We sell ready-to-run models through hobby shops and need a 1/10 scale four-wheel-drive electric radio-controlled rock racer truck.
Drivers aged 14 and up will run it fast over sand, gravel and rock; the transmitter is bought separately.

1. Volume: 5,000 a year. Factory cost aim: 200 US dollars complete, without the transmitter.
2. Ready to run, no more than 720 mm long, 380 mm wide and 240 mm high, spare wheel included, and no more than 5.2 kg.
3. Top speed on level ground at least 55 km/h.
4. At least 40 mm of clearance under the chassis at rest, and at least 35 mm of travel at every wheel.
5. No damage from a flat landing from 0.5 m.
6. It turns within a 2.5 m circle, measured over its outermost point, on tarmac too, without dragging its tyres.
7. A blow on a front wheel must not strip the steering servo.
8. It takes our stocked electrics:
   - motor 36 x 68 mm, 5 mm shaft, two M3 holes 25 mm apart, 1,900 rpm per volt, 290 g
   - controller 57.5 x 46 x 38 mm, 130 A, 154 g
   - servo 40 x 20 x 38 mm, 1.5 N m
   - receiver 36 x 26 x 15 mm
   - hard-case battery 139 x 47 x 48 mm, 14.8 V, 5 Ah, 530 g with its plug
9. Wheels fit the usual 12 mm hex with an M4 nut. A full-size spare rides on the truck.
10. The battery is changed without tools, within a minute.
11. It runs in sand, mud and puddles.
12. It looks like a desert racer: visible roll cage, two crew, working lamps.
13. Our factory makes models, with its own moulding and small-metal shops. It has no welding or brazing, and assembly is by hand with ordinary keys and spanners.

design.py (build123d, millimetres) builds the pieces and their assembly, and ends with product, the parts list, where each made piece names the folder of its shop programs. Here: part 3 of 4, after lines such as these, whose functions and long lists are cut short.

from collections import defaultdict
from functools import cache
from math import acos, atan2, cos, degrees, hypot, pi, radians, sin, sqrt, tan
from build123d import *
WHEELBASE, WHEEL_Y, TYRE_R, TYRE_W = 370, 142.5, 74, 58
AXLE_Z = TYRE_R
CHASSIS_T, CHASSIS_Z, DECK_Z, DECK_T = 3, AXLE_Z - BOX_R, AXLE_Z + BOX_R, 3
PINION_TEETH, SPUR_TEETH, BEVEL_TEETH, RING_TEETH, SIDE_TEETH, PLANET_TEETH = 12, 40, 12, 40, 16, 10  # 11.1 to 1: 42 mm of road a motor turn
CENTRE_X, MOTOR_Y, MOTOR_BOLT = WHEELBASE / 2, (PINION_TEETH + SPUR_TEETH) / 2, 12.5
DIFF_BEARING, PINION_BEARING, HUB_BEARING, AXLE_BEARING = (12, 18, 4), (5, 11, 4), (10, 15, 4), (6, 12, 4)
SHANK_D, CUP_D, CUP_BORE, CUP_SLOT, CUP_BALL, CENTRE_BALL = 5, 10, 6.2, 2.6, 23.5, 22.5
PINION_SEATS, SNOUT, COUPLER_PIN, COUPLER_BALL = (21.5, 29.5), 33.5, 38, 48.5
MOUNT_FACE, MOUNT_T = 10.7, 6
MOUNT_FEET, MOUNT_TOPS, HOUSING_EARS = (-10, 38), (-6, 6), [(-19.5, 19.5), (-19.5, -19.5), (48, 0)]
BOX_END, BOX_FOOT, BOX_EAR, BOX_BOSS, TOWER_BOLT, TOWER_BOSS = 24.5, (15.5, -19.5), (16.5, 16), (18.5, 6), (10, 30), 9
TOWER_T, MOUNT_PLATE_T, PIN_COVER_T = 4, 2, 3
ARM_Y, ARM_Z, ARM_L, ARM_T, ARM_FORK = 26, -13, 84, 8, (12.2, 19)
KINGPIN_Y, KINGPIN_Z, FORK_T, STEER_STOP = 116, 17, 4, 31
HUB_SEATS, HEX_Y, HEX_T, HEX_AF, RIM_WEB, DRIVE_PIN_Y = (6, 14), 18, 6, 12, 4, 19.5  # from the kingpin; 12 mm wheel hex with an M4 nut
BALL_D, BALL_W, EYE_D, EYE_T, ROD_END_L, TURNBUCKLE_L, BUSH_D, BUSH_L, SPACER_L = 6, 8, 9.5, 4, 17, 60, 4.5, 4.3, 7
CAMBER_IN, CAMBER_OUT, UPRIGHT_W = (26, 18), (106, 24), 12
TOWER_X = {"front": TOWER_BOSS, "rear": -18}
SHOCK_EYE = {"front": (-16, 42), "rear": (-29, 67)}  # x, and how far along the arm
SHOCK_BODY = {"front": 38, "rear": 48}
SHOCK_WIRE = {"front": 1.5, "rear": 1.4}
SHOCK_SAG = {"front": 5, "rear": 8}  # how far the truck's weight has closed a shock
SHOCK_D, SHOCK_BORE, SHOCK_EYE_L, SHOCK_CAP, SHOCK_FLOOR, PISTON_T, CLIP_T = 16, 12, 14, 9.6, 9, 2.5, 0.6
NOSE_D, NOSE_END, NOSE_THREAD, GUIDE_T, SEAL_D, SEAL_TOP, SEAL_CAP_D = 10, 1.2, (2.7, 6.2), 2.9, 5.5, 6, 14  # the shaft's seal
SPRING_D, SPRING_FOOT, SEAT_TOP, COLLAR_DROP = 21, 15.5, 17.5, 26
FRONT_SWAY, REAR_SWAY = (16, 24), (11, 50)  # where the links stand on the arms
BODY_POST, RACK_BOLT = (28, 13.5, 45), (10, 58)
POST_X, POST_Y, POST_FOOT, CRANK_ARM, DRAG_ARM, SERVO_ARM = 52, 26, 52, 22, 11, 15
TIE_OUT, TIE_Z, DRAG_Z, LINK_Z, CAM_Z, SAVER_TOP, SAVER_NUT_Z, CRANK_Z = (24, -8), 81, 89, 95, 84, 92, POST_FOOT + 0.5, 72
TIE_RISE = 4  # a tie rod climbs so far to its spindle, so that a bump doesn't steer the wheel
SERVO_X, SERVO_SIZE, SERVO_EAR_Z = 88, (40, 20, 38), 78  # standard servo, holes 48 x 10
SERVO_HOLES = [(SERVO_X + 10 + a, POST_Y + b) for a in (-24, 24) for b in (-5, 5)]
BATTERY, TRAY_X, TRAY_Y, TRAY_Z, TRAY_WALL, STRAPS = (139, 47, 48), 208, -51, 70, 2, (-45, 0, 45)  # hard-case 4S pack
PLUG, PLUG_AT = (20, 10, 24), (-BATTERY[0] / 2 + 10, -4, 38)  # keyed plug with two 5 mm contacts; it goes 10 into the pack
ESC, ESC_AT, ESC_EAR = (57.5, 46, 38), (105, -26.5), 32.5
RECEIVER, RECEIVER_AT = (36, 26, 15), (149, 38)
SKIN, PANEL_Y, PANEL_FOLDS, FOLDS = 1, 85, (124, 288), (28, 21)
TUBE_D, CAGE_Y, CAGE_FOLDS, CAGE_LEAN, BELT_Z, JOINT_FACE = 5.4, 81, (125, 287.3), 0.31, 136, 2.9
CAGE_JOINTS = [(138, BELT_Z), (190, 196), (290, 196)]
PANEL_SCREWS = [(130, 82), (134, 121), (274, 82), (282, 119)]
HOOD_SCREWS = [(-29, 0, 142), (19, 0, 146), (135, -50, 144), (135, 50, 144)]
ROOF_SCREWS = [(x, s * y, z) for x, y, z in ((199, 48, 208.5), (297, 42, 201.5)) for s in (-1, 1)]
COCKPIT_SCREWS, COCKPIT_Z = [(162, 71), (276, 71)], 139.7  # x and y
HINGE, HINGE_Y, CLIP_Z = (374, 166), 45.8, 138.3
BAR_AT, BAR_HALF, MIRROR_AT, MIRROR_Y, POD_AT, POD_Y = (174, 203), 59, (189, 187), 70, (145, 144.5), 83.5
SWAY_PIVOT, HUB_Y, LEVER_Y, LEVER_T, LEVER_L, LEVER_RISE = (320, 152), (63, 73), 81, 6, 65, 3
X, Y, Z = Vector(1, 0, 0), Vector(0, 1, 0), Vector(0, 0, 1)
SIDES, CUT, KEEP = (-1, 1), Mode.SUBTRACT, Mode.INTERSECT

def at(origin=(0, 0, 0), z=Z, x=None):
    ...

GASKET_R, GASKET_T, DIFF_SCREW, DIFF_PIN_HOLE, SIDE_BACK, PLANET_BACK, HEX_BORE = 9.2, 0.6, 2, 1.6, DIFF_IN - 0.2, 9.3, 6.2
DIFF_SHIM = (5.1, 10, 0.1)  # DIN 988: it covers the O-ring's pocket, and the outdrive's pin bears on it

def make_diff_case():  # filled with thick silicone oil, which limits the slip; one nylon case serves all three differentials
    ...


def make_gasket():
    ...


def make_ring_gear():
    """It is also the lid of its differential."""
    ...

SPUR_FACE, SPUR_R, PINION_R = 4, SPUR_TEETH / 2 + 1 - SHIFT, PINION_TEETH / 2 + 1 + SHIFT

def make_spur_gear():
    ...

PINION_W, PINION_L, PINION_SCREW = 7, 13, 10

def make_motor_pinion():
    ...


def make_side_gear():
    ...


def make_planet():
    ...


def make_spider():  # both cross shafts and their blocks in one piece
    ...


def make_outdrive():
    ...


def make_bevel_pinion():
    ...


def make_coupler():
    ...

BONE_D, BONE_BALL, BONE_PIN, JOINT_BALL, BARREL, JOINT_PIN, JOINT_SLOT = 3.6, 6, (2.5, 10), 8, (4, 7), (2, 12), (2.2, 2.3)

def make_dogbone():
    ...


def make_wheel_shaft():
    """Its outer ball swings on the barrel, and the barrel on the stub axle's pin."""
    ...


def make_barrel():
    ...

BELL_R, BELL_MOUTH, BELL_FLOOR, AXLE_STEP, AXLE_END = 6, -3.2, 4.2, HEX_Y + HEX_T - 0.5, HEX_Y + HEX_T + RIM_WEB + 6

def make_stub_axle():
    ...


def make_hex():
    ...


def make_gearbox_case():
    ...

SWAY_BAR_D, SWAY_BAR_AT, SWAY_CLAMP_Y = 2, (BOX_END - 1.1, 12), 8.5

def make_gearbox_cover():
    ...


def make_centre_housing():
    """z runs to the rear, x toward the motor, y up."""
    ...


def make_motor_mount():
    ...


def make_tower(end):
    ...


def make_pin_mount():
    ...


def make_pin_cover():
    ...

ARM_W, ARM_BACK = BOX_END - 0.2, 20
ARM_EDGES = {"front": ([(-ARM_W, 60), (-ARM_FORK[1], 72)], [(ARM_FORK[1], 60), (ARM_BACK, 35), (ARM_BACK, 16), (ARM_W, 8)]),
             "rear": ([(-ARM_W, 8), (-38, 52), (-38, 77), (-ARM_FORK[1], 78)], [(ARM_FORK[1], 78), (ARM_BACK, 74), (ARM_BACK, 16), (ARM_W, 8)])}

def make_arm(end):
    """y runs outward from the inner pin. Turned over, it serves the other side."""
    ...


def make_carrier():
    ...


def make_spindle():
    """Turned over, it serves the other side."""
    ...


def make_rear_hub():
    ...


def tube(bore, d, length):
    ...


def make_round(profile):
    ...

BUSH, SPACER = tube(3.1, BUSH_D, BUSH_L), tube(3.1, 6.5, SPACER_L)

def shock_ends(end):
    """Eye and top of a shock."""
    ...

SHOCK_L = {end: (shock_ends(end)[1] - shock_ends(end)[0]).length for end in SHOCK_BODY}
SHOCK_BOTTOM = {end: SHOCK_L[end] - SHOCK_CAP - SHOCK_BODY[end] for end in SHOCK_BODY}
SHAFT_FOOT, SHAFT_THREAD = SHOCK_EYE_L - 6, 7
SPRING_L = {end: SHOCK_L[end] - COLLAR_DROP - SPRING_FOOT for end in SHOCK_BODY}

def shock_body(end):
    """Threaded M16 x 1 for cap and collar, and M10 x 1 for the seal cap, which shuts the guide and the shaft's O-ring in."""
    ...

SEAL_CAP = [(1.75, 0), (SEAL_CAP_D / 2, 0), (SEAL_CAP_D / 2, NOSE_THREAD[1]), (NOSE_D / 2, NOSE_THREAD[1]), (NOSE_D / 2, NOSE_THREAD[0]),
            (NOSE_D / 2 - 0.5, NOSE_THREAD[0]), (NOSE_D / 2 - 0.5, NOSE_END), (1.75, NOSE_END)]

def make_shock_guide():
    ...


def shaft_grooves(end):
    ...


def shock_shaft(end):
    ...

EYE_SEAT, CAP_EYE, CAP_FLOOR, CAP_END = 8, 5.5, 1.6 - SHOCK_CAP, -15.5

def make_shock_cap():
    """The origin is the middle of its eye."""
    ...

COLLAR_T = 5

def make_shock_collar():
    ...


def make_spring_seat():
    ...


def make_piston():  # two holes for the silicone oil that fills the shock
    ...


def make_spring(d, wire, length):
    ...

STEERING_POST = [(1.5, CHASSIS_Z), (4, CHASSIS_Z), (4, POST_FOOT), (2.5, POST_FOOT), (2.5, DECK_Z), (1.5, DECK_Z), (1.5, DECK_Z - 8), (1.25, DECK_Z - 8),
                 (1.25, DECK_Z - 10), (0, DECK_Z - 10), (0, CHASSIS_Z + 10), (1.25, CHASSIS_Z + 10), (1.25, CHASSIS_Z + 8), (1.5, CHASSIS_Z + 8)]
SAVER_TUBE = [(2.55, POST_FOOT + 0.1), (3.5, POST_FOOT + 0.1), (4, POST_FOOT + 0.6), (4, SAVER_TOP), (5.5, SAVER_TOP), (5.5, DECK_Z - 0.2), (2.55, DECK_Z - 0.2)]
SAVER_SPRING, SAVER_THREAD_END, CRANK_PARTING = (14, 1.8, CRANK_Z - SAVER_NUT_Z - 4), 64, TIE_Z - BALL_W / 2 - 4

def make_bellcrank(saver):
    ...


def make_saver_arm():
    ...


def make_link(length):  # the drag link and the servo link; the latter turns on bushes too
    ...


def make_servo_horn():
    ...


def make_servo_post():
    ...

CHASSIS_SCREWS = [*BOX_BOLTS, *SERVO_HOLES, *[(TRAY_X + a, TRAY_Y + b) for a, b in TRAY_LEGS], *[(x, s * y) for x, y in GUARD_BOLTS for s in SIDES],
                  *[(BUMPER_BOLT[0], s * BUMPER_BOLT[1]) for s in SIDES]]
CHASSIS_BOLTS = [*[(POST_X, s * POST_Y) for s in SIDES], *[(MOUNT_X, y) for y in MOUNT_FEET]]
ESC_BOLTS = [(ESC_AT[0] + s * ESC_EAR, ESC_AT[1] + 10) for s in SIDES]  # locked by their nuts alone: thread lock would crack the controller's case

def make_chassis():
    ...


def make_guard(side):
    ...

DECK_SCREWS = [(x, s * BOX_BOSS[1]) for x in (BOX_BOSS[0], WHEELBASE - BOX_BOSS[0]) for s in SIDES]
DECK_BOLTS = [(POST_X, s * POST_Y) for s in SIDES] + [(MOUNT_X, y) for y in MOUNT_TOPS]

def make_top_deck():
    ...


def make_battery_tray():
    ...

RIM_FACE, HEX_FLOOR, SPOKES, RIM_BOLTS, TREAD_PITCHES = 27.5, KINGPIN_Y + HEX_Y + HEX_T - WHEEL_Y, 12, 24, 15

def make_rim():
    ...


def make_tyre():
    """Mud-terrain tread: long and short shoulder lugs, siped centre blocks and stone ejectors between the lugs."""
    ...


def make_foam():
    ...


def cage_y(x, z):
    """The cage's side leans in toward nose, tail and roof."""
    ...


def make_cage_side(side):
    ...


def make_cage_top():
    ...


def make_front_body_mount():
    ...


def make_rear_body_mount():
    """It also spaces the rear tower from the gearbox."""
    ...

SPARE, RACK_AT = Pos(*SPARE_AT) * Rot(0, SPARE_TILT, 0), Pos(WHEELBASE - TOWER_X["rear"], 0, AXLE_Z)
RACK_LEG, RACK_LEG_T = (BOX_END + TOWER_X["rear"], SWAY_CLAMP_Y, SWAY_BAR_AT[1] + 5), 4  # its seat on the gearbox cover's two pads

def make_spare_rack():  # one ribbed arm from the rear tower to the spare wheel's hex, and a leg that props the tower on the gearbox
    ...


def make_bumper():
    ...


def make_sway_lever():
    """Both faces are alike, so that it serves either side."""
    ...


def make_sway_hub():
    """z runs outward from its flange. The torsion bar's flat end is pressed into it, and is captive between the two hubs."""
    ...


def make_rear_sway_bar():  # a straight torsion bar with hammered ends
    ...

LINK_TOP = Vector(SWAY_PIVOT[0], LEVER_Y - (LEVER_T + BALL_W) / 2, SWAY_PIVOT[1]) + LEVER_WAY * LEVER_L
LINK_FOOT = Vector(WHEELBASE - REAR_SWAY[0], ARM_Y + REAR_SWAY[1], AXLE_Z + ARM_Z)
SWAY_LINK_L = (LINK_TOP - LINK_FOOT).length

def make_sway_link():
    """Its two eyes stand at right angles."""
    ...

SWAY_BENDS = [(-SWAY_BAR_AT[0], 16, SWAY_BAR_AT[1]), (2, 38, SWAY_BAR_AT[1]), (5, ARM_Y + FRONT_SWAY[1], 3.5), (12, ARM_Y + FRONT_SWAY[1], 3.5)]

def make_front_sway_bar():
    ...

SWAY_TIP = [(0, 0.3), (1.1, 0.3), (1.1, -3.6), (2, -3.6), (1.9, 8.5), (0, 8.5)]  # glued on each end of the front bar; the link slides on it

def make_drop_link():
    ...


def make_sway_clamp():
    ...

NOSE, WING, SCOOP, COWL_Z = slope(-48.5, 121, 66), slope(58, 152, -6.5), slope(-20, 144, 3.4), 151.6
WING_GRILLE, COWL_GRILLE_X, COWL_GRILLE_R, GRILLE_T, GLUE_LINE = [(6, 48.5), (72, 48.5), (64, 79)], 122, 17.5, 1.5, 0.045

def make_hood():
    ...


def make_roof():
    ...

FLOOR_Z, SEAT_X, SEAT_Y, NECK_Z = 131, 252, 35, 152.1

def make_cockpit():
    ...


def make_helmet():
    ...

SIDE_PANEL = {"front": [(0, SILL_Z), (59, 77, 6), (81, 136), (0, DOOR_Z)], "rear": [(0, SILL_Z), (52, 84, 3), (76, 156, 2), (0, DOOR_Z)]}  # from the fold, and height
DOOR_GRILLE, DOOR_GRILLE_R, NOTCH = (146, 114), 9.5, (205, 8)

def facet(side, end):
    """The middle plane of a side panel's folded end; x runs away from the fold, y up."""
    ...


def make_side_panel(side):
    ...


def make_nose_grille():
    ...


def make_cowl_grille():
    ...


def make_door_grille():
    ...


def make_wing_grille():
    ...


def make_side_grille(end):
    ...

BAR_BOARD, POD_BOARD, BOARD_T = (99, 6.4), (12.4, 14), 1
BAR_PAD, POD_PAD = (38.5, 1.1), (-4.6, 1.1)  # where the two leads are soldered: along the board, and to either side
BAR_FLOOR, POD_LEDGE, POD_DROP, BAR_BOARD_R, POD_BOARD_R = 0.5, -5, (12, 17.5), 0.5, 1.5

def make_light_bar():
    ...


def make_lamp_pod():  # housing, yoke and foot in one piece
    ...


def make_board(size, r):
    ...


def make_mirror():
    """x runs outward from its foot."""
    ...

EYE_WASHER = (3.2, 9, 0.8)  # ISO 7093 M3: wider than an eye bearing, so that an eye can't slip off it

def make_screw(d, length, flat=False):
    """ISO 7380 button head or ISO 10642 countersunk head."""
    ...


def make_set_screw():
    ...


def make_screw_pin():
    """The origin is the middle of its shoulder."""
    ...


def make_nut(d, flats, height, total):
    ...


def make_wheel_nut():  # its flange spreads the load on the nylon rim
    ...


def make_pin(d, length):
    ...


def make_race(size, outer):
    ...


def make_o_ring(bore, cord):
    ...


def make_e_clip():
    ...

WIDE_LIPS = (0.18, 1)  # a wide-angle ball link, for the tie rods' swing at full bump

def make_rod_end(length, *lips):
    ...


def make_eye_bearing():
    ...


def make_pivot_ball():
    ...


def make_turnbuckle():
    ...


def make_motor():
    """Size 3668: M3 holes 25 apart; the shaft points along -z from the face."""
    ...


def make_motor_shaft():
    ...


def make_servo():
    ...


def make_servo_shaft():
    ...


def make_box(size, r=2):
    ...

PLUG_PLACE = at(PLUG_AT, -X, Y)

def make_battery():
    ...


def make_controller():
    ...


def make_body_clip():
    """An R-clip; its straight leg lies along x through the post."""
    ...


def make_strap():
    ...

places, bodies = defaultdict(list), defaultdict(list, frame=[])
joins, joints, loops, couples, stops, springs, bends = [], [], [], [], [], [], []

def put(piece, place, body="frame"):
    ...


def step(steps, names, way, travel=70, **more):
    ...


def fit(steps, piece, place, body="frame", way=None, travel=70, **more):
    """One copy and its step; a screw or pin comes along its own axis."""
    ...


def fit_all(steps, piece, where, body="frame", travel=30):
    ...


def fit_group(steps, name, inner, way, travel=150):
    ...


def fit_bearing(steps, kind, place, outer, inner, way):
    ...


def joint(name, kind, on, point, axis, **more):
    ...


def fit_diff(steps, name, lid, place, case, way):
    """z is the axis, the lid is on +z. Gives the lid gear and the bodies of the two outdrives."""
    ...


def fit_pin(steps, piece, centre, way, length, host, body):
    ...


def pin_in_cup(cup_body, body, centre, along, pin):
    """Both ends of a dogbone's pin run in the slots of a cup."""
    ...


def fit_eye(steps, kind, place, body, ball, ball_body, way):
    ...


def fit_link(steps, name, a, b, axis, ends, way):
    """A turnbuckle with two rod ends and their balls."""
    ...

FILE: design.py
def fit_shock(steps, end, name, low, top, across, arm):
    inner, rod_steps, shaft, axis = [], [], name + " shaft", (top - low).normalized()
    place = at(low, axis, across - axis * across.dot(axis))
    bottom, length, kind = SHOCK_BOTTOM[end], SHOCK_L[end], end.title()
    on = lambda z: place * Pos(0, 0, z)
    barrel = fit(inner, kind + " shock body", on(bottom), name)
    fit(inner, "Shaft O-ring", on(bottom + SEAL_TOP - 0.9), name, -axis)
    fit(inner, "Shock guide", on(bottom + NOSE_END), name, -axis)
    seal_cap = fit(inner, "Seal cap", on(bottom), name, -axis)
    fit(rod_steps, kind + " shock shaft", on(SHAFT_FOOT), shaft)
    grooves = [SHAFT_FOOT + z for z in shaft_grooves(end)]
    clip = fit(rod_steps, "E-clip", on(grooves[0]), shaft, -Plane(place).x_dir)
    fit(rod_steps, "Piston", on(grooves[0] + CLIP_T), shaft)
    fit(rod_steps, "E-clip", on(grooves[1]), shaft, -Plane(place).x_dir)
    fit_group(inner, shaft, rod_steps, axis, 70)
    collar = fit(inner, "Shock collar", on(length - COLLAR_DROP), name)
    fit(inner, "Cap O-ring", on(length - SHOCK_CAP + 0.8), name)
    cap = fit(inner, "Shock cap", on(length), name)
    joins.append([fit_eye(inner, "Eye bearing", on(length) * at(z=X), name, at(top, across), "frame", Plane(place).x_dir), cap, "press"])
    spring = fit(inner, kind + " spring", on(SPRING_FOOT), shaft, -axis)
    seat = fit(inner, "Spring seat", place, shaft, -axis)
    fit_eye(inner, "Shock eye", place * at(z=X, x=Z), shaft, at(low, across), arm, -axis)
    fit_group(steps, name, inner, Z, 110)
    joint(name, "ball", "frame", top, axis, range=[-25, 25])
    joint(shaft, "slide", name, low, axis, range=[-SHOCK_SAG[end], bottom - SEAT_TOP])
    loops.append({"between": [shaft, arm], "at": low, "type": "ball"})
    springs.append({"copy": spring, "from": [shaft, low + axis * SPRING_FOOT], "to": [name, low + axis * (length - COLLAR_DROP)]})
    stops.extend([{"joint": shaft, "at": -SHOCK_SAG[end], "between": [clip, barrel]}, {"joint": shaft, "at": bottom - SEAT_TOP, "between": [seat, seal_cap]}])
    return [spring, collar]


def arm_range(end):
    """From where an arm hangs on its open shock to where it has closed it."""
    low, top = shock_ends(end)
    arm, rise = SHOCK_EYE[end][1], hypot(top.Y - ARM_Y, top.Z - ARM_Z)
    opening = lambda length: degrees(acos((arm ** 2 + rise ** 2 + (top.X - low.X) ** 2 - length ** 2) / (2 * arm * rise)))
    return [opening(SHOCK_L[end]) - opening(SHOCK_L[end] - stroke) for stroke in (-SHOCK_SAG[end], SHOCK_BOTTOM[end] - SEAT_TOP)]


def axle_point(end, s, x, y, z):
    return Vector(x if end == "front" else WHEELBASE - x, s * y, AXLE_Z + z)


def fit_corner(steps, end, s, outdrive):
    name, inward, out = f"{end} {'left' if s < 0 else 'right'}", X if end == "front" else -X, Y * s
    point = lambda x, y, z: axle_point(end, s, x, y, z)
    arm, upright, wheel, bone, centre = name + " arm", name + " upright", name + " wheel", name + " shaft", point(0, KINGPIN_Y, 0)
    hub, inner, flipped = name + " spindle" if end == "front" else upright, [], Z * inward.X * s
    driven, barrel, cup_ball = [], name + " barrel", point(0, CUP_BALL, 0)
    shaft = fit(driven, "Wheel shaft", at(cup_ball, out, X), bone)
    fit_pin(driven, "Dogbone pin", cup_ball, X, BONE_PIN[1], shaft, bone)
    fit(driven, "Barrel", Pos(centre), barrel)
    fit_pin(driven, "Joint pin", centre, X, JOINT_PIN[1], fit(driven, "Stub axle", at(centre, out, X), wheel), wheel)
    fit(inner, "Spindle" if end == "front" else "Rear hub", at(centre, flipped, inward) if end == "front" else at(centre, Z, X * s), hub)
    fit_bearing(inner, "Hub", at(centre + out * HUB_SEATS[0], out), hub, wheel, -out)
    fit_bearing(inner, "Axle", at(centre + out * HUB_SEATS[1], out), hub, wheel, out)
    fit_group(inner, bone, driven, -out, 50)
    fit(inner, "Drive pin", at(centre + out * DRIVE_PIN_Y - X * 5, X), wheel)
    fit(inner, "Wheel hex", at(centre + out * HEX_Y, out, X), wheel)
    if end == "front":
        fit(inner, "Carrier", at(centre, Z, X * s), upright, -out, 110)
        for up in (Z, -Z):
            fit(inner, "Bush", at(centre + up * KINGPIN_Z, up), upright)
            fit(inner, "Screw 3x12", at(centre + up * (KINGPIN_Z + BUSH_L), up), upright)
    fit_group(steps, upright, inner, out, 120)
    pin = point(0, ARM_Y + ARM_L, ARM_Z)
    fit(steps, "Outer pin", at(pin - inward * (ARM_FORK[1] + 0.05), -inward), arm)
    fit(steps, "Locknut M3", at(pin + inward * (ARM_FORK[1] + 0.05), inward), arm)
    joint(upright, "hinge", arm, pin, X * s)
    if end == "front":
        joint(hub, "hinge", upright, centre, Z)
    joint(wheel, "hinge", hub, centre, -Y)
    joint(barrel, "hinge", wheel, centre, X)
    joint(bone, "hinge", barrel, centre, Z)
    pin_in_cup(outdrive, bone, cup_ball, out, X)
    side = 1 if end == "front" else -1  # camber link: on the tower's inner face, and beside the upright
    a, b = point(TOWER_X[end] + TOWER_T + BALL_W / 2, *CAMBER_IN), point(side * (UPRIGHT_W + BALL_W) / 2, *CAMBER_OUT)
    fit_link(steps, name + " camber link", a, b, inward, ("frame", upright), Z + out * 0.5)
    fit(steps, "Bolt 3x20", at(a + inward * BALL_W / 2, inward))
    fit(steps, "Locknut M3", at(a - inward * (BALL_W / 2 + TOWER_T), -inward), travel=10)
    fit(steps, "Bolt 3x25", at(b + X * BALL_W / 2, X), upright)
    fit(steps, "Locknut M3", at(b - X * (BALL_W / 2 + UPRIGHT_W), -X), upright)
    low, top = (point(*p) for p in shock_ends(end))
    sprung = fit_shock(steps, end, name + " shock", low, top, inward, arm)
    # An arm droops only with its wheel off the floor. It works with the cage open too
    joint(arm, "hinge", "frame", point(0, ARM_Y, ARM_Z), X * s, range=arm_range(end), after={"cage": 0}, holds_by=sprung, lifted=True)
    fit(steps, "Screw 3x20", at(point(min(x for x, _ in ARM_EDGES[end][0]), ARM_Y + SHOCK_EYE[end][1], ARM_Z), -inward), arm)
    fit(steps, "Spacer", at(top + inward * BALL_W / 2, inward), way=Z)
    fit(steps, "Eye washer", at(top - inward * BALL_W / 2, -inward), travel=10)
    fit(steps, "Bolt 3x25", at(top - inward * (BALL_W / 2 + EYE_WASHER[2]), -inward))
    fit(steps, "Locknut M3", at(top + inward * (BALL_W / 2 + SPACER_L + TOWER_T), inward))


def fit_axle(steps, end, way):
    """A gearbox with its differential, tower and both corners. Turned round, the same gearbox serves the rear."""
    inner, inward, pinion = [], X if end == "front" else -X, end + " pinion"
    place = at(axle_point(end, 1, 0, 0, 0), Z, inward)
    across = lambda x, facing=1: place * at((x, 0, 0), X * facing, Y * facing)
    screw = lambda x, y, z, facing=-1: place * at((x, y, z), X * facing)
    fit(inner, "Gearbox case", place)
    for x, facing in zip(PINION_SEATS, SIDES):
        fit_bearing(inner, "Pinion", across(x), "frame", pinion, inward * facing)
    shank = place * at(z=X, x=Z)
    small = fit(inner, "Bevel pinion", shank, pinion, -inward)
    fit(inner, "Coupler", shank, pinion)
    fit(inner, "Coupler screw, thread lock", shank * at((SHANK_D / 2, 0, COUPLER_PIN), X), pinion)
    ring, sides = fit_diff(inner, end, "Ring gear", place * at(z=-Y, x=X), "frame", -inward)
    joint(pinion, "hinge", "frame", place.position, inward)
    couples.append({"follows": end + " diff", "drive": pinion, "ratio": -BEVEL_TEETH / RING_TEETH, "between": [ring, small]})
    fit(inner, "Gearbox cover", place * Rot(0, 0, 180), way=-inward)
    step(inner, [put("Screw 3x12", screw(-4, s * BOX_EAR[0], BOX_EAR[1])) for s in SIDES], -inward)
    for facing, kind in ((1, "Screw 3x16"), (-1, "Screw 3x40")):
        fit(inner, "Pin mount", across(facing * BOX_END, facing))
        if facing < 0:
            step(inner, [put("Hinge pin", screw(-27.5, s * ARM_Y, ARM_Z, 1)) for s in SIDES], -inward)
        fit(inner, "Pin cover", across(facing * (BOX_END + MOUNT_PLATE_T), facing))
        step(inner, [put(kind, screw(facing * (BOX_END + MOUNT_PLATE_T + PIN_COVER_T), s * BOX_FOOT[0], BOX_FOOT[1], facing)) for s in SIDES], inward * facing)
        for s, side in zip(SIDES, ("left", "right")) if facing > 0 else ():
            arm = f"{end} {side} arm"
            fit(inner, end.title() + " arm", at(axle_point(end, s, 0, ARM_Y, ARM_Z), Z * inward.X * s, inward), arm, Y * s)
    if end == "front":
        fit_front_sway(inner, place)
        fit_all(inner, "Sway clamp", clamps := [place * at((-BOX_END, s * SWAY_CLAMP_Y, SWAY_BAR_AT[1] + 5), -X, -Y) for s in SIDES])
        fit_all(inner, "Screw 3x10", [clamp * Pos(0, 0, 2.5) for clamp in clamps])
    fit_tower(inner, end, place)
    for s, outdrive in zip(SIDES, sides[::-round(inward.X)]):
        fit_corner(inner, end, s, outdrive)
    fit_group(steps, end + " axle", inner, way)

def fit_front_sway(steps, place):
    """The bar turns in the gearbox's groove, and twists when one arm rises alone."""
    bar, pivot = fit(inner := [], "Front sway bar", place, "left sway end"), axle_point("front", 0, *SWAY_BENDS[0])
    for s, side in zip(SIDES, ("left", "right")):
        foot, link, tip = axle_point("front", s, FRONT_SWAY[0], ARM_Y + FRONT_SWAY[1], ARM_Z), side + " drop link", axle_point("front", s, *SWAY_BENDS[-1])
        fit(steps, "Drop link", at(foot, X, Y), link, Z)
        fit(steps, "Screw 3x16", at((ARM_BACK, foot.Y, foot.Z), X), f"front {side} arm")
        joins.append([fit(inner, "Sway tip", at(tip, X), side + " sway end"), bar, "glue"])
        joint(link, "hinge", f"front {side} arm", foot, X)
        loops.append({"between": [side + " sway end", link], "at": (foot.X, tip.Y, tip.Z), "type": "slot", "along": X})
    fit_group(steps, "front sway bar", inner, -X, 70)
    joint("left sway end", "hinge", "frame", pivot, Y)
    joint("right sway end", "hinge", "left sway end", pivot, Y, flexes=bar, range=[-FRONT_TWIST, FRONT_TWIST])


def fit_tower(steps, end, place):
    """A shock tower and what it carries."""
    x, screws = TOWER_X[end], lambda x, y, z, way: [place * at((x, s * y, z), way) for s in SIDES]
    if end == "rear":
        fit(steps, "Rear body mount", place, way=Z)
    fit(steps, end.title() + " tower", place * at((x, 0, 0), X, Y), way=Z)
    if end == "front":
        fit_all(steps, "Screw 3x12", screws(x + TOWER_T, *TOWER_BOLT, X))
    else:
        fit(steps, "Spare rack", RACK_AT, way=X)
        fit_all(steps, "Screw 3x30", screws(x - 4, *TOWER_BOLT, -X))
        fit_all(steps, "Screw 3x20", screws(x - 4, *RACK_BOLT, -X))
        fit_all(steps, "Screw 3x12", screws(-BOX_END - RACK_LEG_T, *RACK_LEG[1:], -X), travel=14)


def from_below(steps, piece, points):
    step(steps, [put(piece, at((x, y, CHASSIS_Z - CHASSIS_T), -Z)) for x, y in points], -Z, 20)


def fit_centre(steps):
    inner, motor, place = [], [], at((CENTRE_X, 0, AXLE_Z), X, Y)
    fit(inner, "Motor mount", place)
    spur, sides = fit_diff(inner, "centre", "Spur gear", place * Rot(0, 0, 90), "frame", -X)
    face = place * Pos(MOTOR_Y, 0, MOUNT_FACE + MOUNT_T)
    step(motor, [put("Motor", face), put("Motor shaft", face * Rot(0, 0, 15), "motor")], X)
    gear = place * Pos(MOTOR_Y, 0, SPUR_FACE - 0.5) * Rot(0, 0, 15)
    pinion = fit(motor, "Motor pinion", gear, "motor", -X)
    fit(motor, "Set screw, thread lock", gear * at((5, 0, PINION_SCREW), X), "motor")
    fit_group(inner, "motor", motor, X, 40)
    step(inner, [put("Bolt 3x10, thread lock", place * at((MOTOR_Y, s * MOTOR_BOLT, MOUNT_FACE), -Z)) for s in SIDES], -X)
    fit(inner, "Centre housing", place, way=-X)
    step(inner, [put("Bolt 3x10, thread lock", place * at((x, y, MOUNT_FACE - 3), -Z)) for x, y in HOUSING_EARS], -X)
    joint("motor", "hinge", "frame", face.position, X)
    couples.append({"follows": "centre diff", "drive": "motor", "ratio": -PINION_TEETH / SPUR_TEETH, "between": [spur, pinion]})
    for end, side, s in zip(("front", "rear"), sides, SIDES):
        a, b = place.position + X * s * CENTRE_BALL, axle_point(end, 1, COUPLER_BALL, 0, 0)
        if s > 0:
            fit_group(steps, "centre drive", inner, X)
        bone = fit(shaft := [], "Dogbone", at(a, b - a, Z), body := end + " dogbone")
        for point in (a, b):
            fit_pin(shaft, "Dogbone pin", point, Z, BONE_PIN[1], bone, body)
        fit_group(steps, body, shaft, X, 130)
        joint(body, "slide", end + " pinion", b, X * s, range=[-1.5, 1.8])  # it can also tilt in both cups
        pin_in_cup(side, body, a, X, Z)


def fit_pivot(steps, point, body):
    fit(steps, "Bush", Pos(point), body, travel=20)
    fit(steps, "Screw 3x10" if point.Z == LINK_Z else "Screw 3x12", Pos(point + Z * BUSH_L), body, travel=20)


def fit_steering(steps):
    for s, side in zip(SIDES, ("left", "right")):
        inner, place, crank = [], Pos(POST_X, s * POST_Y), side + " bellcrank"
        fit(steps, "Steering post", place)
        if s < 0:
            fit(steps, "Bellcrank", place, crank)
        else:
            fit(inner, "Saver tube", place, crank)
            fit(inner, "Saver arm", place, crank, -Z)
            fit(inner, "Saver bellcrank", place, crank, -Z)
            fit(inner, "Saver spring", place * Pos(0, 0, SAVER_NUT_Z + 4), crank, -Z)
            fit(inner, "Saver nut", place * Pos(0, 0, SAVER_NUT_Z), crank, -Z)
            fit_group(steps, "servo saver", inner, Z)
        joint(crank, "hinge", "frame", place.position, Z)
        a, b, spindle = Vector(POST_X - CRANK_ARM, s * POST_Y, TIE_Z), Vector(TIE_OUT[0], s * (KINGPIN_Y + TIE_OUT[1]), TIE_Z + TIE_RISE), f"front {side} spindle"
        fit_link(steps, side + " tie rod", a, b, Z, (crank, spindle), Z)
        for point, body in ((a, crank), (b, spindle)):
            fit(steps, "Screw 3x14", Pos(point + Z * BALL_W / 2), body, travel=20)
    step(steps, [put("Servo post", Pos(x, POST_Y)) for x, _ in SERVO_HOLES[::2]], Z)
    servo = Pos(SERVO_X, POST_Y)
    step(steps, pair := [put("Servo", servo), put("Servo shaft", servo, "servo")], Z)
    step(steps, [put("Screw 3x12", Pos(x, y, SERVO_EAR_Z + 2.5)) for x, y in SERVO_HOLES], Z)
    fit(steps, "Servo horn", servo, "servo")
    fit(steps, "Bolt 3x10, thread lock", servo * Pos(0, 0, LINK_Z), "servo")
    # The transmitter's end points end this range, the servo holds only under power, and it steers at any height of the arms
    joint("servo", "hinge", "frame", servo.position, Z, range=[-STEER, STEER], holds_by=pair, after=ARMS_DOWN)
    for piece, a, b, ends in (("Drag link", Vector(POST_X - DRAG_ARM, -POST_Y, DRAG_Z), Vector(POST_X - DRAG_ARM, POST_Y, DRAG_Z), ("left bellcrank", "right bellcrank")),
                              ("Servo link", Vector(SERVO_X, POST_Y + SERVO_ARM, LINK_Z), Vector(POST_X, POST_Y + SERVO_ARM, LINK_Z), ("servo", "right bellcrank"))):
        fit(steps, piece, at(a + Z * BUSH_L / 2, Z, b - a), piece.lower())
        fit_pivot(steps, a, ends[0])
        fit_pivot(steps, b, ends[1])
        joint(piece.lower(), "hinge", ends[0], a, Z)
        loops.append({"between": [piece.lower(), ends[1]], "at": b, "axis": Z})


def fit_wheel(steps, name, place, body):
    inner = []
    tyre = fit(inner, "Tyre", place, body)
    fit(inner, "Foam", place, body)
    joins.append([fit(inner, "Rim", place, body, -Plane(place).z_dir), tyre, "glue"])
    fit_group(steps, name, inner, Plane(place).z_dir, 80)
    return tyre


def fit_panel(steps, piece, way, grilles, screws, screw="Screw 3x8"):
    """A panel, with its grilles glued on."""
    panel = fit(inner := [], piece, Location(), "cage")
    for grille_piece, place, outward in grilles:
        joins.append([fit(inner, grille_piece, Pos(outward * GLUE_LINE) * place, "cage", outward, 10), panel, "glue"])
    fit_group(steps, piece, inner, way, 80) if grilles else step(steps, [panel], way)
    fit_all(steps, screw, [at(point, way) for point in screws], "cage")


def fit_lamp(steps, piece, board, place, floor, side, way):
    housing = fit(inner := [], piece, place, "cage")
    joins.append([fit(inner, board, place * Pos(0, 0, floor), "cage", Plane(place).z_dir * side, 20), housing, "glue"])
    fit_group(steps, housing, inner, way)


def fit_body(steps):
    """The cage is closed round cockpit, light bar and sway bar, and then clad."""
    inner, figures, beside = [], [], lambda point, s, y: at((point[0], s * y, point[1]), Y * s, X)
    levers = {s: side + " lever" for s, side in zip(SIDES, ("left", "right"))}
    fit(inner, "Left cage side", Location(), "cage")
    hub = fit(inner, "Sway hub", beside(SWAY_PIVOT, -1, HUB_Y[0]) * Rot(0, 0, LEVER_RISE), levers[-1], Y)
    fit(figures, "Cockpit", Location(), "cage")
    fit_all(figures, "Helmet", [Pos(SEAT_X, s * SEAT_Y, NECK_Z) for s in SIDES], "cage")
    fit_all(figures, "Screw 3x12", [at((SEAT_X, s * SEAT_Y, NECK_Z - SKIN), -Z) for s in SIDES], "cage")
    fit_group(inner, "cockpit", figures, Y, 200)
    fit(inner, "Cage top", Location(), "cage", path=[Y * 6, Z * 100])
    joins.append([bar := fit(inner, "Rear sway bar", beside(SWAY_PIVOT, -1, 0) * Rot(0, 0, LEVER_RISE), levers[-1], Y, 150), hub, "press"])
    joins.append([bar, fit(inner, "Sway hub", beside(SWAY_PIVOT, 1, HUB_Y[0]) * Rot(0, 0, -LEVER_RISE), levers[1], Y), "press"])
    fit_lamp(inner, "Light bar", "Bar board", BAR_PLACE, BAR_FLOOR, 1, Y)
    fit(inner, "Right cage side", Location(), "cage", Y)
    fit_all(inner, "Screw 3x6", [Pos(x, s * y, COCKPIT_Z) for x, y in COCKPIT_SCREWS for s in SIDES], "cage", 15)
    for s, side in zip(SIDES, ("Left", "Right")):
        out, lever = Y * s, beside(SWAY_PIVOT, s, LEVER_Y) * Rot(0, 0, -s * LEVER_RISE)
        fit_all(inner, "Flat screw 3x16", [beside(point, s, cage_y(*point) + JOINT_FACE) for point in CAGE_JOINTS], "cage")
        fit(inner, "Screw 3x16", beside(BAR_AT, s, BAR_HALF + 9), "cage")
        fit(inner, "Mirror", at((MIRROR_AT[0], s * MIRROR_Y, MIRROR_AT[1]), -X, out), "cage", out)
        fit(inner, "Screw 3x16", beside(MIRROR_AT, s, MIRROR_Y - 9) * Rot(180, 0, 0), "cage", travel=20)
        grilles = [("Door grille", at((DOOR_GRILLE[0], s * (PANEL_Y + GRILLE_T / 2), DOOR_GRILLE[1]), -Y, X), out)]
        for end in SIDE_PANEL:
            plane = facet(s, end)
            outward = plane.z_dir * (1 if plane.z_dir.dot(out) > 0 else -1)
            grilles.append((end.title() + " side grille", Pos(outward * (SKIN + GRILLE_T) / 2) * plane.location, outward))
        fit_panel(inner, side + " side panel", out, grilles, [(x, s * PANEL_Y, z) for x, z in PANEL_SCREWS], "Screw 3x6")
        fit(inner, "Sway lever", lever, levers[s])
        fit(inner, "Lever screw", lever * Pos(0, 0, LEVER_T / 2), levers[s])
    grilles = [("Nose grille", NOSE.offset(GRILLE_T / 2).location, NOSE.z_dir), ("Cowl grille", Pos(COWL_GRILLE_X, 0, COWL_Z - GRILLE_T / 2), Z)]
    grilles += [("Wing grille", WING.offset(-GRILLE_T / 2).location * Rot(turn, 0, 0), Z) for turn in (0, 180)]
    fit_panel(inner, "Hood", Z, grilles, HOOD_SCREWS)
    fit_panel(inner, "Roof", Z, [], ROOF_SCREWS)
    for s in SIDES:
        fit_lamp(inner, "Lamp pod", "Pod board", pod_place(s), POD_LEDGE - BOARD_T, -1, Y * s)
        fit(inner, "Screw 3x10", beside(POD_AT, s, POD_Y + 1.5), "cage")
    fit_group(steps, "body", inner, Z, 200)
    pivot, clips = Vector(SWAY_PIVOT[0], 0, SWAY_PIVOT[1]), {}
    joint(levers[-1], "hinge", "cage", pivot, Y)
    joint(levers[1], "hinge", levers[-1], pivot, Y, flexes=bar, range=[-REAR_TWIST, REAR_TWIST])  # the torsion bar's twist
    for s, side in zip(SIDES, ("left", "right")):
        fit(steps, "Bush", beside(HINGE, s, HINGE_Y))
        fit(steps, "Screw 3x12", beside(HINGE, s, HINGE_Y + BUSH_L))
        top, foot, link, arm, inner = *(Vector(p.X, s * p.Y, p.Z) for p in (LINK_TOP, LINK_FOOT)), side + " sway link", f"rear {side} arm", []
        place = at(top, (foot - top).cross(Y), foot - top)
        rod_name = fit(inner, "Sway link", place, link)
        for eye, ball, body in ((place * at(z=Y), at(top, Y), levers[s]), (place * Pos(SWAY_LINK_L, 0), at(foot, X), arm)):
            joins.append([fit_eye(inner, "Eye bearing", eye, link, ball, body, Plane(eye).z_dir), rod_name, "press"])
        steps += [{"group": link, "steps": inner}, {"put": ["@" + link], "path": [Z * 12, Y * s * -5, Z * 100]}]
        fit(steps, "Bolt 3x20", at(top + Y * s * (BALL_W / 2 + LEVER_T), Y * s), levers[s])
        fit(steps, "Eye washer", at(top - Y * s * BALL_W / 2, -Y * s), levers[s], travel=10)
        fit(steps, "Locknut M3", at(top - Y * s * (BALL_W / 2 + EYE_WASHER[2]), -Y * s), levers[s], travel=10)
        fit(steps, "Screw 3x20", at((WHEELBASE - ARM_BACK, foot.Y, foot.Z), -X), arm, travel=22)
        joint(link, "ball", levers[s], top, (foot - top).normalized(), range=[-25, 25])
        loops.append({"between": [link, arm], "at": foot, "type": "ball"})
        post, clip = Vector(BODY_POST[0], s * BODY_POST[1], CLIP_Z), side + " clip"
        bends.append([fit(steps, "Body clip", at(post, Z * -s, X), clip, X, 15), "Front body mount-1"])
        joint(clip, "slide", "frame", post, X, range=[0, 12], loose=True)
        clips[clip] = 12
    # The cage opens at any height of the arms
    joint("cage", "hinge", "frame", (HINGE[0], 0, HINGE[1]), Y, range=[0, CAGE_OPEN], holds_by="hand", after={**clips, **ARMS_DOWN})


def pod_place(s):
    return at((POD_AT[0] - POD_DROP[0], s * POD_Y, POD_AT[1] + POD_DROP[1]), -X, -Y)


BATTERY_PLACE = Pos(TRAY_X, TRAY_Y, TRAY_Z + TRAY_WALL)
BAR_PLACE = at((BAR_AT[0], 0, BAR_AT[1]), -X, -Y)
STEER, CAGE_OPEN, FRONT_TWIST, REAR_TWIST = 25, 92, 18, 24
ARMS_DOWN = {f"{end} {side} arm": 0 for end in ("front", "rear") for side in ("left", "right")}


def cable(d, colour, *through):
    """Each point is a body, a place and the way the cable runs there."""
    return {"d": d, "finish": colour + " rubber", "through": through}


def wiring():
    (x, y), top, cables = ESC_AT, CHASSIS_Z + ESC[2] - 10, []
    plugs, terminals, front = x + ESC[0] / 2 - 4, CENTRE_X + MOUNT_FACE + MOUNT_T + 63, RECEIVER_AT[0] - RECEIVER[0] / 2
    for k, colour in zip(SIDES, ("red", "black")):
        cables.append(cable(4, colour, ("frame", (BATTERY_PLACE * PLUG_PLACE * Pos(5 * k, 0, PLUG[2])).position, -X),
                            ("frame", (115, y - 22 + 4 * k, 100), X * 0.5 - Z), ("frame", (plugs, y - 14 + 4 * k, top), -Z)))
    for k, colour in enumerate(("blue", "yellow", "orange")):
        cables.append(cable(4, colour, ("frame", (plugs, y + 4.5 * k, top), Z), ("frame", (plugs + 6, y + 4.5 * k + 2, 110), X + Z),
                            ("frame", (175, 4.5 * k - 4.5, 116), X), ("frame", (235, 13 + 4.5 * k, 116), X), ("frame", (terminals, MOTOR_Y + 4.5 * (k - 1), AXLE_Z + 20), -Z)))
    # controller and servo each reach the receiver by three cores: 6 V, earth and signal
    cables.append(cable(2, "black", ("frame", (x + ESC[0] / 2, -7, 64), X), ("frame", (RECEIVER_AT[0], RECEIVER_AT[1] - RECEIVER[1] / 2, 57), Y)))
    cables.append(cable(2, "black", ("frame", (SERVO_X + 22, POST_Y + SERVO_SIZE[1] / 2, 56), Y), ("frame", (front, 45, 57), X)))
    for k, colour in zip(SIDES, ("red", "black")):
        pod = {s: (pod_place(s) * Pos(0, POD_PAD[0] - k * POD_PAD[1], POD_LEDGE - BOARD_T)).position for s in SIDES}
        bar = (BAR_PLACE * Pos(BAR_PAD[0], -k * BAR_PAD[1], BAR_FLOOR)).position
        cables += [cable(1, colour, ("frame", (front + RECEIVER[0], 48 + k, 57), X), ("frame", (285, 48 + k, 57), X), ("frame", (335, 22 + k, 110), Z),
                         ("frame", (367, 20, 163 + k), Y), ("cage", (367, 40, 162 + k), Y), ("cage", (349, 46 + k, 133), -X - Z), ("cage", (300, 58 + k, 128), -X),
                         ("cage", (160, 70 + k, 128), -X), ("cage", (143, 71 + k, 146), Z), ("cage", pod[1], -X)),
                   cable(1, colour, ("cage", pod[1], X), ("cage", (144.5, 66, 140 + k), -Z), ("cage", (144, 0, 131 + k), -Y),
                         ("cage", (144.5, -66, 140 + k), Z), ("cage", pod[-1], -X)),
                   cable(1, colour, ("cage", pod[-1], X), ("cage", (160, -69 + k, 166), (1, 0.3, 1.1)), ("cage", (183, -55, 196 + k), (0, 1, 0.5)), ("cage", bar, -X))]
    return cables


def build():
    steps, wheels = [], []
    chassis = fit(steps, "Chassis", Pos(0, 0, CHASSIS_Z - CHASSIS_T))
    fit_axle(steps, "front", Z)
    fit_centre(steps)
    fit_axle(steps, "rear", X)
    step(steps, [put("Left guard", Location()), put("Right guard", Location())], Z)
    fit_steering(steps)
    tray = Pos(TRAY_X, TRAY_Y, TRAY_Z)
    fit(steps, "Battery tray", tray)
    fit(steps, "Controller", Pos(*ESC_AT, CHASSIS_Z))
    joins.append([fit(steps, "Receiver", Pos(*RECEIVER_AT, CHASSIS_Z)), chassis, "glue"])  # double-sided foam tape
    fit(steps, "Bumper", Location(), way=-X)
    from_below(steps, "Flat screw 3x10", CHASSIS_SCREWS)
    from_below(steps, "Flat bolt 3x10, thread lock", CHASSIS_BOLTS)
    from_below(steps, "Flat bolt 3x12", ESC_BOLTS)
    step(steps, [put("Locknut M3", Pos(x, y, CHASSIS_Z + 3)) for x, y in ESC_BOLTS], Z, 10)
    fit(steps, "Top deck", Pos(0, 0, DECK_Z), way=Z)
    for piece, points in (("Screw 3x10", DECK_SCREWS), ("Bolt 3x10, thread lock", DECK_BOLTS)):
        step(steps, [put(piece, Pos(x, y, DECK_Z + DECK_T)) for x, y in points], Z, 12)
    fit(steps, "Front body mount", Pos(0, 0, AXLE_Z))
    fit_all(steps, "Screw 3x12", [at(axle_point("front", s, TOWER_X["front"], *BODY_POST[1:]), -X) for s in SIDES])
    battery = fit(steps, "Battery", BATTERY_PLACE)
    joins.append([fit(steps, "Battery plug", BATTERY_PLACE * PLUG_PLACE, travel=15), battery, "press"])  # its sprung contacts grip
    step(steps, [put("Strap", tray * Pos(x, 0, 0)) for x in STRAPS], None, in_place="threaded")
    fit_body(steps)
    fit_wheel(steps, "spare wheel", SPARE, "frame")
    fit(steps, "Spare screw", SPARE * Pos(0, 0, HEX_FLOOR + RIM_WEB))
    for end in ("front", "rear"):
        for s, side in zip(SIDES, ("left", "right")):
            body, place = f"{end} {side} wheel", at(axle_point(end, s, 0, WHEEL_Y, 0), Y * s, X)
            wheels.append([body, fit_wheel(steps, body, place, body)])
            fit(steps, "Wheel nut", place * Pos(0, 0, HEX_FLOOR + RIM_WEB), body)
    return steps, wheels

def copies(name, piece):
    return [place * piece for place in places[name]]


def made(material, finish, *names, **more):
    return {name: {"folder": name.lower().replace(" ", "_"), "material": material, "finish": finish, **more} for name in names}


def bought(name, material, finish, *names, **more):
    return {piece: {"bought": name, "material": material, "finish": finish, **more} for piece in names}


def thread(male, d, pitch, a, b):
    return {"male": male, "d": d, "pitch": pitch, "from": a, "to": b}


def forming_screw(name, d, pitch, length, head="button"):
    """An ISO 7380 or ISO 10642 machine screw that goes into a plastic, and forms its own thread there."""
    start = -0.62 * d if head == "countersunk" else 0
    return bought(f"thread-forming {head} socket screw M{d}x{length}", "steel", "blackened steel", name, threads=[thread(True, d, -pitch, Z * start, Z * -length)])


if __name__ == "__main__":
    order, wheels = build()
    assembly = Compound(children=[
        *copies("Chassis", make_chassis()),  # Chassis
        *copies("Left guard", make_guard(-1)),  # Left guard
        *copies("Right guard", make_guard(1)),  # Right guard
        *copies("Top deck", make_top_deck()),  # Top deck
        *copies("Battery tray", make_battery_tray()),  # Battery tray
        *copies("Motor mount", make_motor_mount()),  # Motor mount
        *copies("Centre housing", make_centre_housing()),  # Centre housing
        *copies("Motor pinion", make_motor_pinion()),  # Motor pinion
        *copies("Spur gear", make_spur_gear()),  # Spur gear
        *copies("Gearbox case", make_gearbox_case()),  # Gearbox case
        *copies("Gearbox cover", make_gearbox_cover()),  # Gearbox cover
        *copies("Ring gear", make_ring_gear()),  # Ring gear
        *copies("Bevel pinion", make_bevel_pinion()),  # Bevel pinion
        *copies("Coupler", make_coupler()),  # Coupler
        *copies("Diff case", make_diff_case()),  # Diff case
        *copies("Gasket", make_gasket()),  # Gasket
        *copies("Side gear", make_side_gear()),  # Side gear
        *copies("Planet", make_planet()),  # Planet
        *copies("Spider", make_spider()),  # Spider
        *copies("Outdrive", make_outdrive()),  # Outdrive
        *copies("Dogbone", make_dogbone()),  # Dogbone
        *copies("Wheel shaft", make_wheel_shaft()),  # Wheel shaft
        *copies("Barrel", make_barrel()),  # Barrel
        *copies("Stub axle", make_stub_axle()),  # Stub axle
        *copies("Wheel hex", make_hex()),  # Wheel hex
        *copies("Front tower", make_tower("front")),  # Front tower
        *copies("Rear tower", make_tower("rear")),  # Rear tower
        *copies("Pin mount", make_pin_mount()),  # Pin mount
        *copies("Pin cover", make_pin_cover()),  # Pin cover
        *copies("Front arm", make_arm("front")),  # Front arm
        *copies("Rear arm", make_arm("rear")),  # Rear arm
        *copies("Carrier", make_carrier()),  # Carrier
        *copies("Spindle", make_spindle()),  # Spindle
        *copies("Rear hub", make_rear_hub()),  # Rear hub
        *copies("Bush", make_round(BUSH)),  # Bush
        *copies("Spacer", make_round(SPACER)),  # Spacer
        *copies("Front shock body", make_round(shock_body("front"))),  # Front shock body
        *copies("Rear shock body", make_round(shock_body("rear"))),  # Rear shock body
        *copies("Front shock shaft", make_round(shock_shaft("front"))),  # Front shock shaft
        *copies("Rear shock shaft", make_round(shock_shaft("rear"))),  # Rear shock shaft
        *copies("Front spring", make_spring(SPRING_D, SHOCK_WIRE["front"], SPRING_L["front"])),  # Front spring
        *copies("Rear spring", make_spring(SPRING_D, SHOCK_WIRE["rear"], SPRING_L["rear"])),  # Rear spring
        *copies("Shock cap", make_shock_cap()),  # Shock cap
        *copies("Shock collar", make_shock_collar()),  # Shock collar
        *copies("Seal cap", make_round(SEAL_CAP)),  # Seal cap
        *copies("Shock guide", make_shock_guide()),  # Shock guide
        *copies("Piston", make_piston()),  # Piston
        *copies("Spring seat", make_spring_seat()),  # Spring seat
        *copies("Steering post", make_round(STEERING_POST)),  # Steering post
        *copies("Bellcrank", make_bellcrank(saver=False)),  # Bellcrank
        *copies("Saver bellcrank", make_bellcrank(saver=True)),  # Saver bellcrank
        *copies("Saver arm", make_saver_arm()),  # Saver arm
        *copies("Saver tube", make_round(SAVER_TUBE)),  # Saver tube
        *copies("Saver spring", make_spring(*SAVER_SPRING)),  # Saver spring
        *copies("Drag link", make_link(2 * POST_Y)),  # Drag link
        *copies("Servo link", make_link(SERVO_X - POST_X)),  # Servo link
        *copies("Servo horn", make_servo_horn()),  # Servo horn
        *copies("Servo post", make_servo_post()),  # Servo post
        *copies("Rim", make_rim()),  # Rim
        *copies("Tyre", make_tyre()),  # Tyre
        *copies("Foam", make_foam()),  # Foam
        *copies("Left cage side", make_cage_side(-1)),  # Left cage side
        *copies("Right cage side", make_cage_side(1)),  # Right cage side
        *copies("Cage top", make_cage_top()),  # Cage top
        *copies("Front body mount", make_front_body_mount()),  # Front body mount
        *copies("Rear body mount", make_rear_body_mount()),  # Rear body mount
        *copies("Spare rack", make_spare_rack()),  # Spare rack
        *copies("Bumper", make_bumper()),  # Bumper
        *copies("Front sway bar", make_front_sway_bar()),  # Front sway bar
        *copies("Sway clamp", make_sway_clamp()),  # Sway clamp
        *copies("Drop link", make_drop_link()),  # Drop link
        *copies("Rear sway bar", make_rear_sway_bar()),  # Rear sway bar
        *copies("Sway hub", make_sway_hub()),  # Sway hub
        *copies("Sway lever", make_sway_lever()),  # Sway lever
        *copies("Sway link", make_sway_link()),  # Sway link
        *copies("Hood", make_hood()),  # Hood
        *copies("Roof", make_roof()),  # Roof
        *copies("Cockpit", make_cockpit()),  # Cockpit
        *copies("Left side panel", make_side_panel(-1)),  # Left side panel
        *copies("Right side panel", make_side_panel(1)),  # Right side panel
        *copies("Helmet", make_helmet()),  # Helmet
        *copies("Nose grille", make_nose_grille()),  # Nose grille
        *copies("Cowl grille", make_cowl_grille()),  # Cowl grille
        *copies("Wing grille", make_wing_grille()),  # Wing grille
        *copies("Door grille", make_door_grille()),  # Door grille
        *copies("Front side grille", make_side_grille("front")),  # Front side grille
        *copies("Rear side grille", make_side_grille("rear")),  # Rear side grille
        *copies("Light bar", make_light_bar()),  # Light bar
        *copies("Bar board", make_board(BAR_BOARD, BAR_BOARD_R)),  # Bar board
        *copies("Lamp pod", make_lamp_pod()),  # Lamp pod
        *copies("Pod board", make_board(POD_BOARD, POD_BOARD_R)),  # Pod board
        *copies("Mirror", make_mirror()),  # Mirror
        *copies("Sway tip", make_round(SWAY_TIP)),  # Sway tip
        *copies("Body clip", make_body_clip()),  # Body clip
        *copies("Motor", make_motor()),  # Motor
        *copies("Motor shaft", make_motor_shaft()),  # Motor shaft
        *copies("Servo", make_servo()),  # Servo
        *copies("Servo shaft", make_servo_shaft()),  # Servo shaft
        *copies("Controller", make_controller()),  # Controller
        *copies("Receiver", make_box(RECEIVER)),  # Receiver
        *copies("Battery", make_battery()),  # Battery
        *copies("Battery plug", make_box(PLUG)),  # Battery plug
        *copies("Strap", make_strap()),  # Strap
        *copies("Diff bearing outer", make_race(DIFF_BEARING, True)),  # Diff bearing outer
        *copies("Diff bearing inner", make_race(DIFF_BEARING, False)),  # Diff bearing inner
        *copies("Pinion bearing outer", make_race(PINION_BEARING, True)),  # Pinion bearing outer
        *copies("Pinion bearing inner", make_race(PINION_BEARING, False)),  # Pinion bearing inner
        *copies("Hub bearing outer", make_race(HUB_BEARING, True)),  # Hub bearing outer
        *copies("Hub bearing inner", make_race(HUB_BEARING, False)),  # Hub bearing inner
        *copies("Axle bearing outer", make_race(AXLE_BEARING, True)),  # Axle bearing outer
        *copies("Axle bearing inner", make_race(AXLE_BEARING, False)),  # Axle bearing inner
        *copies("Diff O-ring", make_o_ring(5, 1.5)),  # Diff O-ring
        *copies("Shaft O-ring", make_o_ring(3, 1.5)),  # Shaft O-ring
        *copies("Cap O-ring", make_o_ring(11, 2)),  # Cap O-ring
        *copies("E-clip", make_e_clip()),  # E-clip
        *copies("Rod end", make_rod_end(ROD_END_L, *WIDE_LIPS)),  # Rod end
        *copies("Rod end ball", make_pivot_ball()),  # Rod end ball
        *copies("Shock eye", make_rod_end(SHOCK_EYE_L)),  # Shock eye
        *copies("Shock eye ball", make_pivot_ball()),  # Shock eye ball
        *copies("Eye bearing", make_eye_bearing()),  # Eye bearing
        *copies("Eye bearing ball", make_pivot_ball()),  # Eye bearing ball
        *copies("Outer pin", make_screw(3, 45)),  # Outer pin
        *copies("Joint pin", make_pin(*JOINT_PIN)),  # Joint pin
        *copies("Turnbuckle", make_turnbuckle()),  # Turnbuckle
        *copies("Hinge pin", make_pin(3, 55)),  # Hinge pin
        *copies("Diff pin", make_pin(1.5, 8)),  # Diff pin
        *copies("Diff shim", make_round(tube(*DIFF_SHIM))),  # Diff shim
        *copies("Drive pin", make_pin(2, 10)),  # Drive pin
        *copies("Dogbone pin", make_pin(*BONE_PIN)),  # Dogbone pin
        *copies("Eye washer", make_round(tube(*EYE_WASHER))),  # Eye washer
        *copies("Set screw, thread lock", make_set_screw()),  # Set screw, thread lock
        *copies("Coupler screw, thread lock", make_screw_pin()),  # Coupler screw, thread lock
        *copies("Locknut M3", make_nut(3, 5.5, 2.4, 4)),  # Locknut M3
        *copies("Wheel nut", make_wheel_nut()),  # Wheel nut
        *copies("Saver nut", make_nut(8, 13, 4, 4)),  # Saver nut
        *copies("Diff screw", make_screw(DIFF_SCREW, 10, flat=True)),  # Diff screw
        *copies("Lever screw", make_screw(2.5, 10)),  # Lever screw
        *copies("Flat screw 3x10", make_screw(3, 10, flat=True)),  # Flat screw 3x10
        *copies("Flat screw 3x16", make_screw(3, 16, flat=True)),  # Flat screw 3x16
        *copies("Spare screw", make_screw(4, 12)),  # Spare screw
        *copies("Flat bolt 3x12", make_screw(3, 12, flat=True)),  # Flat bolt 3x12
        *copies("Flat bolt 3x10, thread lock", make_screw(3, 10, flat=True)),  # Flat bolt 3x10, thread lock
        *copies("Bolt 3x10, thread lock", make_screw(3, 10)),  # Bolt 3x10, thread lock
        *copies("Screw 3x6", make_screw(3, 6)),  # Screw 3x6
        *copies("Screw 3x8", make_screw(3, 8)),  # Screw 3x8
        *copies("Screw 3x10", make_screw(3, 10)),  # Screw 3x10
        *copies("Screw 3x12", make_screw(3, 12)),  # Screw 3x12
        *copies("Screw 3x14", make_screw(3, 14)),  # Screw 3x14
        *copies("Screw 3x16", make_screw(3, 16)),  # Screw 3x16
        *copies("Screw 3x20", make_screw(3, 20)),  # Screw 3x20
        *copies("Screw 3x30", make_screw(3, 30)),  # Screw 3x30
        *copies("Screw 3x40", make_screw(3, 40)),  # Screw 3x40
        *copies("Bolt 3x20", make_screw(3, 20)),  # Bolt 3x20
        *copies("Bolt 3x25", make_screw(3, 25)),  # Bolt 3x25
    ])

    product = {
        "name": "1/10 scale 4WD radio-controlled rock racer",
        "yearly": 5000,
        "pieces": {
            **made("aluminium 5052-H32", "dark grey anodised aluminium", "Chassis", "Front tower", "Rear tower"),
            **made("steel DC01", "zinc steel", "Pin mount"),
            **made("PA6-GF30", "black plastic", "Top deck", "Centre housing", "Gearbox case", "Gearbox cover", "Diff case", "Front arm", "Rear arm", "Carrier",
                   "Spindle", "Rear hub", "Bellcrank", "Saver bellcrank", "Saver arm", "Servo horn", "Servo post", "Drag link", "Servo link"),
            **made("PA6", "black plastic", "Left guard", "Right guard", "Battery tray", "Pin cover", "Spring seat"),
            **made("aluminium 6061-T6", "aluminium", "Shock cap", threads=[thread(False, SHOCK_D, 1, Z * CAP_END, Z * -SHOCK_CAP)]),
            **made("aluminium 6061-T6", "aluminium", "Seal cap", threads=[thread(False, NOSE_D, 1, *(Z * z for z in NOSE_THREAD))]),
            **made("PA6-GF30", "black plastic", "Shock collar", threads=[thread(False, SHOCK_D, 1, Z * 0, Z * COLLAR_T)]),
            **made("PA6", "#b0683a plastic", "Rim"),
            **made("acetal (POM)", "white plastic", "Shock guide", "Piston"),
            **made("PA6", "black plastic", "Left cage side", "Right cage side", "Cage top", "Front body mount", "Rear body mount", "Sway clamp", "Drop link", "Sway tip"),
            **made("PA6-GF30", "black plastic", "Bumper", "Spare rack", "Sway hub", "Sway lever", "Sway link", "Lamp pod"),
            **made("PC", "#2766b0 paint", "Hood", "Roof", "Left side panel", "Right side panel"),
            **made("PC", "dark grey paint", "Cockpit"),
            **made("ABS", "white plastic", "Helmet"),
            **made("ABS", "black plastic", "Nose grille", "Cowl grille", "Wing grille", "Door grille", "Front side grille", "Rear side grille"),
            **made("ABS", "black plastic", "Light bar", "Mirror"),
            **made("FR4", "white paint", "Bar board", "Pod board"),
            **made("spring steel", "steel", "Front sway bar", "Rear sway bar", flexible=True),
            **bought("R-clip 1.2 x 26", "spring steel", "blackened steel", "Body clip", flexible=True),
            **made("rubber NR", "black rubber", "Tyre"),
            **made("rubber NBR", "black rubber", "Gasket"),
            **made("foam", "grey foam", "Foam"),
            **made("aluminium A380", "aluminium", "Motor mount", "Wheel hex"),
            **made("aluminium 6061-T6", "aluminium", "Saver tube", "Spacer"),
            **{name: piece for end in SHOCK_BODY for name, piece in {
                **made("aluminium 6061-T6", "aluminium", end.title() + " shock body",
                       threads=[thread(True, SHOCK_D, 1, Z * 11.8, Z * SHOCK_BODY[end]), thread(True, NOSE_D, 1, *(Z * z for z in NOSE_THREAD))]),
                **made("stainless steel 303", "stainless steel", end.title() + " shock shaft", threads=[thread(True, 3, 0.5, Z * 0, Z * SHAFT_THREAD)])}.items()},
            **made("alloy steel 42CrMo4", "blackened steel", "Stub axle", threads=[thread(True, 4, 0.7, Z * (AXLE_STEP + 1), Z * AXLE_END)]),
            **made("alloy steel 42CrMo4", "blackened steel", "Spur gear", "Ring gear", "Bevel pinion", "Side gear", "Planet", "Spider", "Outdrive", "Dogbone",
                   "Wheel shaft", "Barrel"),

            **made("case-hardening steel 16MnCr5", "blackened steel", "Motor pinion", "Coupler"),
